Hello,

We sell tackle to anglers who fish from boats and the shore, and we need a pair of bent-nose fishing pliers. They are for freeing deep hooks, pinching split shot, crimping leader sleeves and cutting line, all with one hand while the other holds the fish. The nose is bent so that the angler can see the hook past his own hand. We expect to sell 60,000 pairs a year as a middle-priced tool.

Shut, the tips should reach 90 mm down through an opening 25 mm wide. The jaws must open by themselves to at least 30 mm between the tips, with no more than 130 mm across the handles, and shutting them empty should take no more than 5 N. The closed tips should line up within 0.3 mm.

A strong hand squeezes with 300 N, and that must not bend anything for good. At the middle of the cutter we want at least five times the hand's force. It has to cut monofilament, braid and thin leader wire. Leader sleeves are 1.5 to 3 mm in outside diameter.

The pliers go shut into our belt sheath, which is 245 mm long, 70 mm wide and 20 mm deep inside. They should weigh no more than 250 g and take a 2 mm lanyard cord. They get wet with salt water, are rinsed afterwards and oiled now and then. Please plan for 50,000 closings.

The maker is a hand-tool forge with its own moulding room. It can broach holes but not outside faces, and its mould cores only pull out straight.

Regards

**Design reasoning**

**What the hand and the fish ask for**

Positions are in millimetres from the pivot: y runs forward along the nose, x sideways, and z = 0 is the face where the levers meet. The fingers' load centre is taken 95 mm behind the pivot. At 300 N this gives three load cases:

- Tips, 82.5 mm ahead: 300 × 95 / 82.5 = 345 N. The tip's centre lies 8.7 mm below the joint face, so this also twists the joint with 345 × 8.7 = 3.0 N·m.
- Cutter, nearest usable point at 12.6 mm: 300 × 95 / 12.6 = 2,260 N. The pivot carries this plus the hand, 2,560 N.
- Neck at the return spring, 17.7 mm behind: 300 × (95 − 17.7) = 23.2 N·m of bending.

**Sharing out the length**

| Choice | Options | Result |
|---|---|---|
| Nose length | Fill the sheath, 107 mm | Tip force only 95 / 107 = 0.89 of the hand's; loses |
| | 82.5 mm | 1.15 times the hand's; room for all the jaw's work; chosen |
| Opening | 21° | Tips 30 mm apart, no margin; loses |
| | 32° | About 131 mm across the handles, too wide; loses |
| | 25° | 2 × 82.5 × sin 12.5° = 36 mm at the tips, 116 mm across the handles; chosen |
| Joint | Two full 8.5 mm levers, one over the other | 17 mm thick, and both jaws must be cranked back into line; loses |
| | One lever through a slot in the other | The slotted lever must be closed round its mate; loses |
| | Each lever cut to half thickness | 8.5 mm thick, outer faces flush; chosen |
| Return | Leaf springs on the handles | Need fastenings in the loaded necks, and trap salt; loses |
| | Coil between the necks | Held by two blind pockets; chosen |

Jobs that need force sit nearest the pivot. The cutter works from 12.6 to 17 mm, the crimping notch is at 26.5, sleeve notches are at 33.2 and 37.9, and a toothed oval for split shot is centred on 43.5. Fine teeth, 0.7 mm apart and 0.3 mm deep, fill the rest up to the tip.

The two sleeve notches close to 1.2 and 2.4 mm high, so they squash a 1.5 mm and a 3 mm sleeve by a fifth. For a deeper dent, a 1.5 mm nub on the lower jaw enters a 1.9 mm notch in the upper.

The tips bend down at about 35° and end 10.2 mm below the joint face. Whether this shows the hook past the hand needs a trial. With 7.5 mm of grip above that face, the tool is 17.7 mm deep. The sheath lets it spring open by only a few degrees, so there is no latch.

**A joint that stays tight under a bent nose**

The rivet has a head, a 9.5 mm shoulder and a 6 mm tail. The lower lever turns on the shoulder. The upper lever sits on the shoulder's end, and the tail is spun into its countersink. The shoulder's length therefore sets the end play at 0.03 mm, however hard the tail is spun. The shoulder's end has 36 mm² against the tail's 28 mm², so it does not sink in first. Mean shear in the tail is 2,560 / 28.3 = 90 MPa. The peak, a third higher, reaches the 120 MPa or so at which soft 304 yields in shear; what cold working adds must be measured. If it is too little, the rivet must be thicker.

A ground face 15.6 mm across takes the twist. The play lets the tips rock by 0.03 × 82.5 / (7.8 + 6.25) = 0.18 mm each way.

At 25° a step in the lower joint plate meets a shoulder in the upper lever.

**Tips first, then the knife**

If the knife landed first, the tips could not hold thin line. The edge therefore stands back by 0.2° about the pivot, which is 0.04 to 0.06 mm at the knife and 0.3 mm at the tip. A firm squeeze springs the nose by that much and finishes the cut; about 50 N is the estimate, still to be tested. Those 50 N are lost to the cut, so the edge is kept to 4.4 mm, close to the pivot. If it ran on to 21.3 mm, its middle would lie at 17 mm and get only (300 − 50) × 95 / (17 × 300) = 4.7 times the hand's force at a full squeeze. The gripping face stands back 0.1 mm at the notches and rises to the centreline at the tip, so that the nose shuts from its tip rearward.

The knife's edge has 35° and 45° bevels, 80° in all, which is sturdy enough for wire. The anvil's flat reaches 0.4 mm above the edge, so joint play cannot make the knife miss.

**The return spring**

The spring has 0.6 mm wire, 5 mm outside diameter and 12 active coils. Its rate is 70,000 × 0.6⁴ / (8 × 4.4³ × 12) = 1.1 N/mm. It is 22.5 mm free, 19 mm with the jaws open and 11.6 mm shut, so it pushes with 3.9 to 12.1 N and cannot fall out at the stop. At the grips that is 3.9 × 16 / 95 = 0.66 N, rising to 12.1 × 17.7 / 95 = 2.3 N.

**Handles within the weight**

A solid steel handle of the grip's size, 119 × 16 × 15 mm, would weigh about 224 g alone. The lever therefore thins to a steel tang inside a plastic grip.

A straight tang would allow a push-on grip. Drawn from neck to heel, though, it would stick out of this grip's inner side by some 4 mm at y = −75. The tang is curved instead, and no straight core leaves a curved socket, so the grip is moulded on the tang. An ear on the tang pins it in the mould and anchors the soft inlay. One grip shape serves both sides, turned over. Shut, the grips' pads stay 4 mm apart, so the squeeze reaches the jaws.

**Materials and processes at 60,000 a year**

| Piece | Count | Material | Process | What it asks of the shape |
|---|---|---|---|---|
| Upper and lower lever | 1 each | 42CrMo4, about 32 HRC, skin 56 HRC on jaw, joint and neck | Drop forge, mill, drill, induction harden, grind, coat | 7° draft; 1.1 mm stock in the forged half-lap; 0.1 mm for grinding |
| Rivet | 1 | Stainless 304 | Cold head, grind, spin | Head 1.2 mm high, no undercut, lead-ins |
| Spring | 1 | Stainless 304 | Coil, blacken | Closed ends, room before solid |
| Grip | 2 | Impact PP | Mould on the tang | 1.5° draft, 2.5 mm wall under the inlay |
| Inlay | 2 | TPE | Second shot | Ends at a step against the PP |

Martensitic stainless would rust less, but it costs more and is harder on the dies. For a middle-priced tool that is rinsed and oiled, alloy steel with a phosphate layer and a PTFE paint is chosen. The jaw faces are milled, since the maker cannot broach them. Nothing is bought but bar, wire, granulate, coating and oil, if the maker can head rivets and coil springs, which is to be asked.

**Order of assembly**

1. Nest the ground, phosphated levers.
2. Push in the rivet from the lower lever's side, spin its tail and grind it flush.
3. Paint and stove the pair. This comes before the grips, because PP would melt at the 180 °C of the stove.
4. Mould the grips on the tangs, then the inlays.
5. Oil the joint and work it free.
6. Set one end of the spring in its pocket and snap the other past the opposite neck.

**Check against the brief**

| Target | Verdict |
|---|---|
| 90 mm reach through 25 mm | Met: about 100 mm to the grips, 20 mm wide |
| Opens itself to 30 mm | 36 mm by geometry; that 0.66 N at the grips gets there is to be tested |
| 130 mm across open handles | Met: 116 mm |
| Shuts empty with 5 N | Met until the tips meet: 2.3 N, plus 0.2 × 9.8 × 4.75 / 95 = 0.1 N of friction in a dry joint. Landing the knife takes about 50 N; the buyer must be asked whether that counts. If it does, this is missed and the edge's 0.2° must come down to almost nothing |
| Tips in line within 0.3 mm | To be tested: play takes 0.18 mm, machining error adds |
| 300 N without set | To be tested: estimates are about 750 MPa at the neck and 770 MPa at the knife's heel, both in the hard skin; the rivet's tail peaks at about the yield of soft 304 |
| Five times at mid-cutter | Met until the tips touch: 95 / 14.8 = 6.4. For the last 0.05 mm, springing the nose takes about 50 N of the squeeze. A full squeeze then still gives (300 − 50) × 95 / (14.8 × 300) = 5.3, or 5.1 after 0.1 × 1,960 × 4.75 / 95 = 10 N of friction in an oiled joint, and 4.9 at the 0.2 of a dry one: too close to call until the 50 N and the friction are measured. If the ratio falls below five, the edge must stand back less. Missed there, friction aside, by squeezes under 50 / (1 − 5 × 14.8 / 95) = 226 N; whether these may fall short is a question for the buyer; if not, the edge must stand back less |
| Cuts line, braid, thin wire | To be tested |
| Sleeves of 1.5 to 3 mm | 1.5 and 3 mm fit; crimp to be tested. A 2.4 mm sleeve is untouched in the larger notch and halved in the smaller: if the nub can't crimp it, a third notch is needed |
| Sheath 245 × 70 × 20 mm | Met: about 220 × 62 × 17.7 mm |
| 250 g | Estimated 216 g, to be weighed |
| 2 mm cord | Met: 3 mm hole |
| 50,000 closings | To be tested: the spring is estimated good for 100,000; the levers' fatigue and the joint's wear are still to be estimated |
| Middle price | Not costed; to be done before release |

**Weak spots still open**

- The long nose gives the tips only 1.15 times the hand's force.
- The spring's first push, 0.66 N at the grips, is light. A joint left salty and dry may open sluggishly. If so, the spring must be stiffer.
- The levers can rust where the coat wears, and the joint has no seal. A salt-water test must show whether they need stainless steel.
- The square corner at the knife's heel has the highest stress estimated in the levers; if it yields, it needs a radius.
- The tangs are only about 32 HRC. Their stress under 300 × (95 − 32) = 18.9 N·m has to be worked out.
- Milling the jaws makes the levers the dear pieces.

design.py (build123d, millimetres) builds the pieces and their assembly, and ends with product, the parts list, where each made piece names the folder of its shop programs. Its other words: bodies: what moves as one, the first standing still; joins: how the copies of a body hold; joints: a tree, each at 0 in the pose drawn; lifted: off the floor for this move; stops: copies that meet at the end of a range; springs: their two ends; order: each copy with the way it comes from, and how far; show: about six seconds of the product at work; set: formed after fitting; in_place: wound, tied or threaded where it sits; yearly: how many are made in a year; spec: the ratings, loads, sizes and flows of such a product.

FILE: design.py
"""Bent-nose fishing pliers. Levers and grips are drawn shut: pivot at the origin, nose along +y, joint face at z = 0."""
from functools import cache
from math import acos, atan, cos, degrees, radians, sin, tan

from build123d import *


OPENING = 25

# Joint and neck
HALF_THICK = 4.25
HALF_WIDE = 10
JOINT_R, JOINT_GAP = 11, 0.3
STOP_R, SHOULDER_R = 8, 9.3  # opening stop: a radial step in the lower plate meets a shoulder under the upper one
ROOT_GAP = 0.5  # between the jaws under the upper plate when they are shut
GRIND_STOCK = 0.1  # depth of the ground seat in the upper plate
THRUST_R, RIM_RELIEF = 7.8, 0.4  # ground face of the lower plate and the relief round it
NECK_X = 1.5
NECK_FLARE = [(HALF_WIDE, -18), (13, -32)]
INSIDE_CORNER = 1.2  # the end mill's radius at the neck and the stop
ROOT_CORNER, FLOOR_CORNER = 3.2, 0.8  # radii where the lower jaw leaves its plate: beside it and above it
FACED = (-40, 50)  # the underside is milled flat between these y

# Forging. Nose: y, back, inner side, bottom, top, depth of the rounded back; stock for milling
NOSE = [(0, -11.2, 3.5, -5.3, 5.3, 1.5), (10, -11.2, 3.5, -5.3, 5.3, 1.8), (20, -11.1, 3.5, -5.1, 5.1, 2.4),
        (30, -10.2, 3.3, -4.7, 4.9, 2.9), (40, -8.7, 2.4, -4.1, 4.8, 3.2), (50, -7.2, 1.8, -3.6, 4.6, 3.3),
        (58, -6, 1.7, -3.3, 4.3, 3.4), (66, -5, 1.6, -3.7, 3.2, 3.4), (72, -4.2, 1.5, -5.1, 0.9, 3),
        (78, -3.4, 1.4, -7.9, -3.3, 2.4), (82.5, -2.4, 1.3, -10.2, -7.2, 1.8)]
NOSE_INNER_ROUND = 1.2  # milled away with the gripping face
# Neck and tang: y, inner side, outer side, half thickness, chamfer
NECK = [(0, -0.5, 11.2, 5.2, 0.6), (-9, 0.2, 11, 5.2, 0.9), (-18, 0.5, 10.6, 5, 1.5), (-26, 0.8, 10.3, 4.4, 1.8)]
TANG = [(-32, 2.4, 11.2, 4.1, 2), (-38, 5.7, 13.2, 4, 2), (-47, 8.7, 16, 3.9, 1.6), (-58, 12, 19.2, 3.8, 1.4),
        (-70, 15.6, 22.4, 3.8, 1.2), (-84, 18, 24, 3.8, 1.2), (-98, 18.2, 23.8, 3.8, 1.2), (-112, 17.2, 23.2, 3.8, 1.2),
        (-124, 16.5, 24, 3.8, 1.2), (-132.5, 19.5, 24.5, 2.9, 1.2)]
BOSS_R, BOSS_HALF, BOSS_EDGE = 12.5, 5.4, 1.5  # stock for the joint
LAP_ANGLE, LAP_WIDE, LAP_STOCK, LAP_SLOPE, LAP_ROUND = 30, 15, 1.1, 65, 3  # forged hollow for the recess
EAR_AT, EAR_LONG, EAR_R, EAR_HALF, EAR_HOLE = (25.5, -104), 9, 3, 1.5, 2.5  # pins the tang in the mould and keys the inlay
FORGE_DRAFT = 7

# Gripping face. Notches: y, radius, depth from x = 0
FACE_RELIEF = 0.1  # the face stands back, so that the nose shuts from its tip rearward
CRIMP_Y = 26.5
CRIMP_NOTCH = (CRIMP_Y, 2.4, 1.9)
NUB_R, NUB_HIGH = 1.5, 1.5
SLEEVE_NOTCHES = [(33.2, 1.6, 0.6), (37.9, 1.6, 1.2)]
OVAL_Y, OVAL_PITCH = 43.5, 1.25
OVAL_NOTCHES = [(OVAL_Y + OVAL_PITCH * k, 0.8, deep) for k, deep in enumerate((0.9, 1.4, 1.5, 1.4, 0.9), -2)]
RIDGE_START, RIDGE_PITCH, RIDGE_COUNT, RIDGE_DEEP = 48.5, 0.7, 48, 0.3  # fine teeth with crests of 0.1

# Cutter: a knife on the upper jaw, an anvil on the lower
CUTTER_END = 17
EDGE_Z = 2.4
TOP_BEVEL = 35
UNDER_BEVEL = 45  # on the knife only
KNIFE_HEEL = 12.6  # the under bevel starts here, clear of the jaw's root
ANVIL_OVER = 0.4  # the anvil's flat reaches so far above the knife's edge
EDGE_LAG = 0.2  # degrees: the tips meet first, and the knife lands when the nose has sprung 0.3

# Shoulder rivet, flush on both faces
BORE, TAIL_D, SINK_D, LEAD_IN = 9.5, 6, 8, 0.2
HEAD_D, HEAD_HIGH, HEAD_EDGE, HEAD_GAP = 12.5, 1.2, 0.3, 0.2
BORE_PLAY, END_PLAY = 0.03, 0.03  # between ground faces

# Return spring
SPRING_Y = -16
SPRING_D, WIRE = 5, 0.6
COILS, SPRING_FITTED, SPRING_FREE = 12, 19, 22.5
POCKET_D, POCKET_LONG = 5.3, 6

# Grip. Outlines: x, y, corner radius
GRIP_HALF, GRIP_EDGE, BACK_EDGE, SMALL_EDGE = 7.5, 1.4, 1.1, 0.4
MOULD_DRAFT = 1.5
GRIP_OUTLINE = [(3.8, -38.7, 1.6), (18.3, -18.7, 2), (36, -30, 2), (36, -138.8, 2), (11.8, -136.2, 13), (16.8, -80.5, 75)]
# Rounded back with finger guard and three crests: y, end of the flat, outer edge
GRIP_BACK = [(-18, 19.5, 24), (-24, 17, 22.2), (-30, 13.5, 20.6), (-37, 11.3, 19.9), (-44, 12.2, 20.9),
             (-50, 13.7, 23.2), (-55, 15.1, 25.7), (-63, 17.1, 26.4), (-70, 18.8, 27.5), (-76, 19.8, 29.5),
             (-81, 20.2, 31), (-87, 20.4, 30.3), (-93, 20.4, 29.7), (-99, 20.2, 30.3), (-104, 19.9, 31.1),
             (-110, 19.6, 29.9), (-117, 19.2, 28.8), (-126, 19.8, 29.4), (-133, 20.5, 29.2), (-140, 21, 28.5)]
PAD_AT, PAD_ANGLE = (8.8, -53.5), 17
PAD_HIGH, PAD_HALF = 3.9, 5
PAD_OUTLINE = [(1, 16.5, 0), (-PAD_HIGH, 12.5, 7), (-PAD_HIGH, -13, 4), (1, -15.5, 0)]
SLOT_WIDE, SLOT_LONG = 1.8, 5.5  # in both pads and as deep as the pad
LUG_OUTLINE = [(14.5, -121, 0), (9.7, -138.6, 3.4), (24, -136.6, 0)]
LUG_HALF = 2.7
LANYARD_AT, LANYARD_D = (14, -134.7), 3

# Inlay
INLAY_OUTLINE = [(12, -33.5, 5), (36, -33.5, 0), (36, -128.5, 0), (21.6, -125, 7), (24.3, -77.5, 70)]
CORE_WALL, CORE_ROUND = 2.5, 4  # hard plastic between tang and inlay
WINDOW_LONG = 9  # gap in that wall, where the mould clamps the ear; the inlay fills it
KEY_AT, KEY_LONG, KEY_WIDE, KEY_HIGH, KEY_TIP = (14.8, -24.6), 12, 3.4, 7, 0.9

BELOW = (Align.CENTER, Align.CENTER, Align.MAX)
NOSE_END = NOSE[-1][0]
SPINE = [(y, (bottom + top) / 2) for y, _, _, bottom, top, _ in NOSE]
STOP_ANGLE = degrees(acos(HALF_WIDE / JOINT_R))  # the step lies where the plate's arc would meet its flank
SHOULDER_ANGLE = 180 - STOP_ANGLE - OPENING
KNIFE_BEVELS = [(JOINT_R, TOP_BEVEL), (KNIFE_HEEL, -UNDER_BEVEL)]  # y where each starts, angle
SET_TAIL = [(TAIL_D / 2, 0), (TAIL_D / 2, HALF_THICK - (SINK_D - TAIL_D) / 2), (SINK_D / 2, HALF_THICK), (0, HALF_THICK)]
# The pocket is in line with the spring when the jaws stand open; the end coil seats on the drill's cone
POCKET_POINT = POCKET_D / 2 / tan(radians(59))
POCKET = Rot(0, 0, -OPENING / 2) * Pos(SPRING_FITTED / 2 - POCKET_POINT * (1 - SPRING_D / POCKET_D), SPRING_Y) * Rot(0, 90, 0)


def polar(radius, angle):
    return radius * cos(radians(angle)), radius * sin(radians(angle))


def face_x(y):
    """The gripping face: set back along the notches, and rising to x = 0 at the tip."""
    return -FACE_RELIEF * min(1, (NOSE_END - y) / (NOSE_END - RIDGE_START))


def across(y):
    """The plane of a cross-section: sketch x is x, sketch y is z."""
    return Plane.XZ.offset(-y)


@cache
def forging(lower=False):
    """A lever as it leaves the dies, with the jaw on -x."""
    draft = tan(radians(FORGE_DRAFT))
    with BuildPart() as blank:
        for y, back, inner, bottom, top, depth in NOSE:
            with BuildSketch(across(y)):
                with BuildLine():
                    left = Bezier((back + depth, top), (back - depth / 3, top), (back - depth / 3, bottom), (back + depth, bottom))
                    flat, bulge = inner - NOSE_INNER_ROUND, inner + NOSE_INNER_ROUND / 3
                    right = Bezier((flat, bottom), (bulge, bottom), (bulge, top), (flat, top))
                    Line(left @ 1, right @ 0)
                    Line(right @ 1, left @ 0)
                make_face()
        loft()
        for y, inner, outer, half, bevel in NECK + TANG:
            lean = (half - bevel) * draft
            inset = lean + 0.8 * bevel
            upper = [(outer - lean, half - bevel), (outer - inset, half), (inner + inset, half), (inner + lean, half - bevel)]
            with BuildSketch(across(y)):
                Polygon((outer, 0), *upper, (inner, 0), *[(x, -z) for x, z in reversed(upper)], align=None)
        loft()
        with BuildSketch(Plane.XZ) as boss:
            rim = BOSS_R - BOSS_HALF * draft
            Polygon((0, -BOSS_HALF), (rim, -BOSS_HALF), (BOSS_R, 0), (rim, BOSS_HALF), (0, BOSS_HALF), align=None)
            fillet(boss.vertices().group_by(Axis.X)[1], BOSS_EDGE)
        revolve()
        with BuildSketch(Plane.YZ.rotated((0, 0, LAP_ANGLE))) as lap:
            with Locations((0, (BOSS_HALF + 1) * (1 if lower else -1))):
                Trapezoid(LAP_WIDE, BOSS_HALF + 1 - LAP_STOCK, LAP_SLOPE, rotation=180 * lower, align=(Align.CENTER, Align.MIN))
            fillet(lap.vertices().sort_by_distance((0, 0, 0))[:2], LAP_ROUND)
        extrude(amount=2 * BOSS_R, both=True, mode=Mode.SUBTRACT)
        with BuildSketch():
            with Locations((EAR_AT[0] + EAR_R - EAR_LONG / 2, EAR_AT[1])):
                SlotOverall(EAR_LONG, 2 * EAR_R)
        extrude(amount=EAR_HALF, both=True, taper=FORGE_DRAFT)
    return blank.part


def sector(start, end, radius=0):
    """What lies between two angles about the pivot, and outside that radius."""
    with BuildSketch() as part:
        Polygon((0, 0), polar(2 * JOINT_R, start), polar(2 * JOINT_R, end), align=None)
        if radius:
            Circle(radius, mode=Mode.SUBTRACT)
    return part.sketch


def jaw(lower):
    """The jaw from above: cutter, crimp nub or its notch, sleeve notches, toothed oval and serrated nose."""
    with BuildSketch() as plan:
        face = [(face_x(y), y) for y in (CUTTER_END, RIDGE_START, 100)]
        Polygon((0, 0), (0, CUTTER_END), *face, (-HALF_WIDE, 100), (-HALF_WIDE, 0), align=None)
        if lower:
            with Locations((NUB_HIGH - 2 * NUB_R, CRIMP_Y)):
                SlotOverall(4 * NUB_R, 2 * NUB_R)
        else:
            with Locations((-FACE_RELIEF, JOINT_R)):
                Rectangle(1, KNIFE_HEEL - JOINT_R, align=Align.MIN, mode=Mode.SUBTRACT)
        for y, radius, deep in SLEEVE_NOTCHES + OVAL_NOTCHES + ([] if lower else [CRIMP_NOTCH]):
            with Locations((2 * radius - deep, y)):
                SlotOverall(4 * radius, 2 * radius, mode=Mode.SUBTRACT)
        grooves = [RIDGE_START + k * RIDGE_PITCH for k in range(RIDGE_COUNT)]
        with Locations(*[(face_x(y), y) for y in grooves]):
            RegularPolygon(RIDGE_DEEP, 4, mode=Mode.SUBTRACT)
    return plan.sketch


@cache
def lever(lower):
    """A machined lever without its cutter, rivet hole and spring pocket, with the jaw on -x."""
    with BuildPart() as part:
        add(forging(lower))
        # Top face, joint plate, flanks and gripping face
        with BuildSketch(Plane.XY.offset(HALF_THICK)) as outline:
            Circle(JOINT_R)
            Rectangle(2 * HALF_WIDE, 2 * JOINT_R, mode=Mode.INTERSECT)
            add(jaw(lower))
            Polygon((NECK_X, 0), (NECK_X, -140), (40, -140), *reversed(NECK_FLARE), (HALF_WIDE, 0), align=None)
            fillet(outline.vertices().sort_by_distance((NECK_X, -JOINT_R, 0))[0], INSIDE_CORNER)
            if lower:
                add(sector(STOP_ANGLE, 90, STOP_R), mode=Mode.SUBTRACT)
                fillet(outline.vertices().sort_by_distance(polar(STOP_R, STOP_ANGLE))[0], INSIDE_CORNER)
                fillet(outline.vertices().sort_by_distance((0, STOP_R, 0))[0], ROOT_CORNER)
        extrude(amount=-20, mode=Mode.INTERSECT)
        # Underside
        with Locations((0, sum(FACED) / 2, -HALF_THICK)):
            Box(40, FACED[1] - FACED[0], 5, align=BELOW, mode=Mode.SUBTRACT)
        # Recess for the other lever's plate, open beside the neck; the upper one keeps the stop shoulder
        with BuildSketch(Plane.XY.offset(GRIND_STOCK if lower else -GRIND_STOCK)):
            with Locations((NECK_X, 0)):
                Rectangle(HALF_WIDE, 2 * JOINT_R, align=Align.MAX)
            if not lower:
                Circle(JOINT_R + JOINT_GAP)
                add(sector(90, SHOULDER_ANGLE, SHOULDER_R), mode=Mode.SUBTRACT)
                add(sector(SHOULDER_ANGLE, 180))
                Rectangle(2 * ROOT_GAP, 2 * KNIFE_HEEL)
        extrude(amount=5 if lower else -5, mode=Mode.SUBTRACT)
        if lower:
            with BuildSketch(Plane.XZ) as recess:
                with Locations((0, -RIM_RELIEF)):
                    Rectangle(JOINT_R + JOINT_GAP, 5, align=Align.MIN)
                fillet(recess.vertices().sort_by_distance((JOINT_R, 0, 0))[0], FLOOR_CORNER)
            revolve(mode=Mode.SUBTRACT)
        with Locations(EAR_AT):
            Hole(EAR_HOLE / 2)
    return part.part


def bevel(start, z, angle, lag=0):
    """What is ground away above (angle > 0) or below an edge at that height, which stands back by lag degrees about the pivot."""
    slope, (run, rise) = tan(radians(lag)), polar(HALF_WIDE, angle)
    with BuildPart() as wedge:
        with BuildSketch(across(CUTTER_END)):
            with Locations((-CUTTER_END * slope, z)):
                Polygon((0, 0), (-run, rise), (1, rise), (1, 0), align=None)
        extrude(amount=(CUTTER_END - start) / cos(radians(lag)), dir=Vector(slope, -1, 0).normalized())
    return wedge.part


def spring_pocket():
    with BuildPart() as pocket:
        Cylinder(POCKET_D / 2, POCKET_LONG, align=BELOW)
        Cone(POCKET_D / 2, 0, POCKET_POINT, align=(Align.CENTER, Align.CENTER, Align.MIN))
    return POCKET * pocket.part


def make_upper_lever():
    with BuildPart() as upper:
        add(lever(lower=False))
        for start, angle in KNIFE_BEVELS:
            add(bevel(start, EDGE_Z, angle, EDGE_LAG), mode=Mode.SUBTRACT)
        add(spring_pocket(), mode=Mode.SUBTRACT)
        Cylinder(STOP_R + JOINT_GAP, GRIND_STOCK, align=BELOW, mode=Mode.SUBTRACT)
        with Locations((0, 0, HALF_THICK)):
            CounterSinkHole(TAIL_D / 2, SINK_D / 2, counter_sink_angle=90)
    return upper.part


def make_lower_lever():
    with BuildPart() as lower:
        add(lever(lower=True))
        add([bevel(JOINT_R, EDGE_Z + ANVIL_OVER, TOP_BEVEL), spring_pocket()], mode=Mode.SUBTRACT)
        Cylinder(THRUST_R, RIM_RELIEF, align=BELOW)
        with Locations(Plane.YX.offset(HALF_THICK)):
            CounterBoreHole(BORE / 2, HEAD_D / 2 + HEAD_GAP, HEAD_HIGH + END_PLAY)
        mirror(about=Plane.YZ, mode=Mode.REPLACE)
    return lower.part


def rivet_profile(tail):
    """Radius and z of the rivet's corners: head, shoulder, then the given tail."""
    head, under_head, shoulder = HEAD_D / 2, HEAD_HIGH - HALF_THICK, (BORE - BORE_PLAY) / 2
    return [(0, -HALF_THICK), (head - HEAD_EDGE, -HALF_THICK), (head, HEAD_EDGE - HALF_THICK), (head, under_head),
            (shoulder, under_head), (shoulder, -LEAD_IN), (shoulder - LEAD_IN, 0), *tail]


def make_rivet(tail=SET_TAIL):
    with BuildPart() as rivet:
        with BuildSketch(Plane.XZ):
            Polygon(*rivet_profile(tail), align=None)
        revolve()
    return rivet.part


def make_spring():
    with BuildPart() as spring:
        with BuildSketch():
            Circle(SPRING_D / 2)
            Circle(SPRING_D / 2 - WIRE, mode=Mode.SUBTRACT)
        extrude(amount=SPRING_FITTED)
    return spring.part


def slab(corners, half, edge=0, draft=MOULD_DRAFT):
    """An outline with round corners, drafted both ways from the parting plane, with rounded edges."""
    with BuildPart() as part:
        with BuildSketch() as outline:
            Polygon(*[(x, y) for x, y, _ in corners], align=None)
            for x, y, radius in corners:
                if radius:
                    fillet(outline.vertices().sort_by_distance((x, y, 0))[0], radius)
        extrude(amount=half, taper=draft)
        mirror(about=Plane.XY)
        if edge:
            levels = part.edges().group_by(Axis.Z)
            fillet(levels[0] + levels[-1], edge)
    return part.part


def rounded_back(rows):
    """A loft, flat above and below and round on its outer side, through rows of y, end of the flat, outer edge, half thickness."""
    with BuildPart() as back:
        for y, flat, edge, half in rows:
            x = edge + (edge - flat) / 15
            with BuildSketch(across(y)):
                with BuildLine():
                    Bezier((flat, half), (x, half), (x, half / 3), (x, -half / 3), (x, -half), (flat, -half))
                    Polyline((flat, -half), (0, -half), (0, half), (flat, half))
                make_face()
        loft()
    return back.part


@cache
def grip_form():
    """The outside of grip and inlay together."""
    with BuildPart() as form:
        add(slab(GRIP_OUTLINE, GRIP_HALF, GRIP_EDGE))
        add(rounded_back([(*row, GRIP_HALF + 0.1) for row in GRIP_BACK]), mode=Mode.INTERSECT)
        fillet(form.faces().filter_by(GeomType.BSPLINE).sort_by(SortBy.AREA)[-1].edges(), BACK_EDGE)
        add(Location(PAD_AT, PAD_ANGLE) * slab(PAD_OUTLINE, PAD_HALF, SMALL_EDGE))
        add(slab(LUG_OUTLINE, LUG_HALF, SMALL_EDGE))
        with Locations(LANYARD_AT):
            Hole(LANYARD_D / 2)
    return form.part


def inlay_key():
    """A tongue that keys the inlay and cores out the finger guard from behind."""
    with BuildPart() as key:
        with BuildSketch(across(-KEY_LONG)):
            RectangleRounded(KEY_WIDE, KEY_HIGH, GRIP_EDGE)
        extrude(amount=-KEY_LONG, taper=0.5)
        split(bisect_by=Plane((KEY_WIDE / 2 - KEY_TIP, 0, 0), z_dir=(-4, 3, 0)), keep=Keep.BOTTOM)
    return Location(KEY_AT, PAD_ANGLE) * key.part


@cache
def inlay_room():
    with BuildPart() as wall:
        add(rounded_back([(y, outer - CORE_ROUND, outer + CORE_WALL, half + CORE_WALL) for y, _, outer, half, _ in TANG]))
        with BuildSketch():
            with Locations(EAR_AT):
                Rectangle(2 * EAR_LONG, WINDOW_LONG)
        extrude(amount=GRIP_HALF, both=True, taper=-MOULD_DRAFT, mode=Mode.SUBTRACT)
    with BuildPart() as room:
        add(slab(INLAY_OUTLINE, GRIP_HALF + 1, draft=-MOULD_DRAFT))
        add(wall.part, mode=Mode.SUBTRACT)
        add(inlay_key())
    return room.part


def pad_slot():
    with BuildPart() as slot:
        with BuildSketch(Plane.YZ.offset(-PAD_HIGH - 1)):
            Rectangle(SLOT_WIDE, SLOT_LONG)
        extrude(amount=PAD_HIGH + 1, taper=1)
    return Location(PAD_AT, PAD_ANGLE) * slot.part


def make_grip():
    with BuildPart() as grip:
        add(grip_form())
        add(inlay_room(), mode=Mode.SUBTRACT)
        add(pad_slot(), mode=Mode.SUBTRACT)
        add(forging(), mode=Mode.SUBTRACT)  # moulded on the tang, as no straight core leaves a curved socket
    return grip.part


def make_inlay():
    with BuildPart() as inlay:
        add(grip_form())
        add(inlay_room(), mode=Mode.INTERSECT)
        add(lever(lower=False), mode=Mode.SUBTRACT)
    return inlay.part


TIP_Y, TIP_DROP, HEEL_Y = NOSE_END * cos(radians(OPENING / 2)), -NOSE[-1][3], -128
SLOPE = (TIP_DROP - GRIP_HALF) / (TIP_Y - HEEL_Y)
REST = Pos(0, 0, TIP_DROP - SLOPE * TIP_Y) * Rot(degrees(atan(SLOPE)), 0, 0)
UPPER, LOWER = REST * Rot(0, 0, OPENING / 2), REST * Rot(0, 0, -OPENING / 2)
TURNED_OVER = Rot(0, 180, 0)
PIVOT_AXIS = Plane(REST).z_dir
LOWER_SEAT, UPPER_SEAT = (REST * Pos(way * SPRING_FITTED / 2, SPRING_Y) for way in (-1, 1))

if __name__ == "__main__":
    grip, inlay = make_grip(), make_inlay()
    assembly = Compound(children=[
        UPPER * make_upper_lever(),  # Upper lever-1
        LOWER * make_lower_lever(),  # Lower lever-1
        UPPER * make_rivet(),  # Rivet-1
        LOWER_SEAT * Rot(0, 90, 0) * make_spring(),  # Spring-1
        UPPER * grip,  # Grip-1
        LOWER * TURNED_OVER * grip,  # Grip-2
        UPPER * inlay,  # Inlay-1
        LOWER * TURNED_OVER * inlay,  # Inlay-2
    ])

COAT = "#858787 paint"  # PTFE in a resin binder, sprayed and stoved on the riveted pair, before it gets its grips

product = {
    "name": "Bent-nose fishing pliers",
    "yearly": 60000,
    "pieces": {
        # Levers: about 32 HRC, with a skin of 56 HRC on jaw, cutter, joint and neck; phosphated under the coat, and oiled in the joint
        "Upper lever": {"folder": "upper_lever", "material": "alloy steel 42CrMo4", "finish": COAT},
        "Lower lever": {"folder": "lower_lever", "material": "alloy steel 42CrMo4", "finish": COAT},
        "Rivet": {"folder": "rivet", "material": "stainless steel 304", "finish": COAT, "set": True},
        "Spring": {"folder": "spring", "material": "stainless steel 304", "finish": "blackened steel"},
        "Grip": {"folder": "grip", "material": "PP", "finish": "#303030 plastic"},  # impact copolymer
        "Inlay": {"folder": "inlay", "material": "TPE", "finish": "#6ad4f2 plastic"}},
    "bodies": {"upper": ["Upper lever-1", "Rivet-1", "Grip-1", "Inlay-1"], "lower": ["Lower lever-1", "Grip-2", "Inlay-2"]},
    "joins": [["Rivet-1", "Upper lever-1", "stake"],
              ["Grip-1", "Upper lever-1", "overmould"], ["Inlay-1", "Grip-1", "overmould"],
              ["Grip-2", "Lower lever-1", "overmould"], ["Inlay-2", "Grip-2", "overmould"]],
    "joints": [{"name": "squeeze", "type": "hinge", "on": "upper", "moves": "lower", "at": REST.position, "axis": PIVOT_AXIS,
                "range": [0, OPENING], "lifted": True}],
    "stops": [{"joint": "squeeze", "at": angle, "between": ["Upper lever-1", "Lower lever-1"]} for angle in (0, OPENING)],
    "springs": [{"copy": "Spring-1", "from": ["lower", LOWER_SEAT.position], "to": ["upper", UPPER_SEAT.position]}],
    "order": [{"put": ["Upper lever-1"]},
              {"put": ["Lower lever-1"], "from": -PIVOT_AXIS, "travel": 20},
              {"put": ["Rivet-1"], "from": -PIVOT_AXIS, "travel": 15},  # spun and ground flush; the pair is then coated
              {"put": ["Grip-1", "Grip-2"], "from": [0, -1, 0], "travel": 110},  # moulded in place: the way is the melt's, from the heels
              {"put": ["Inlay-1", "Inlay-2"], "in_place": "poured"},  # injected as the second shot
              {"put": ["Spring-1"], "from": PIVOT_AXIS, "travel": 15}],  # one end is set in its pocket, the other squeezed past the neck and let go
    "show": [{"move": {"squeeze": angle}, "seconds": 1.5} for angle in (OPENING, 0, OPENING, 0)],
    "spec": {"loads": [{"joint": "squeeze", "newtons": 300}]}}
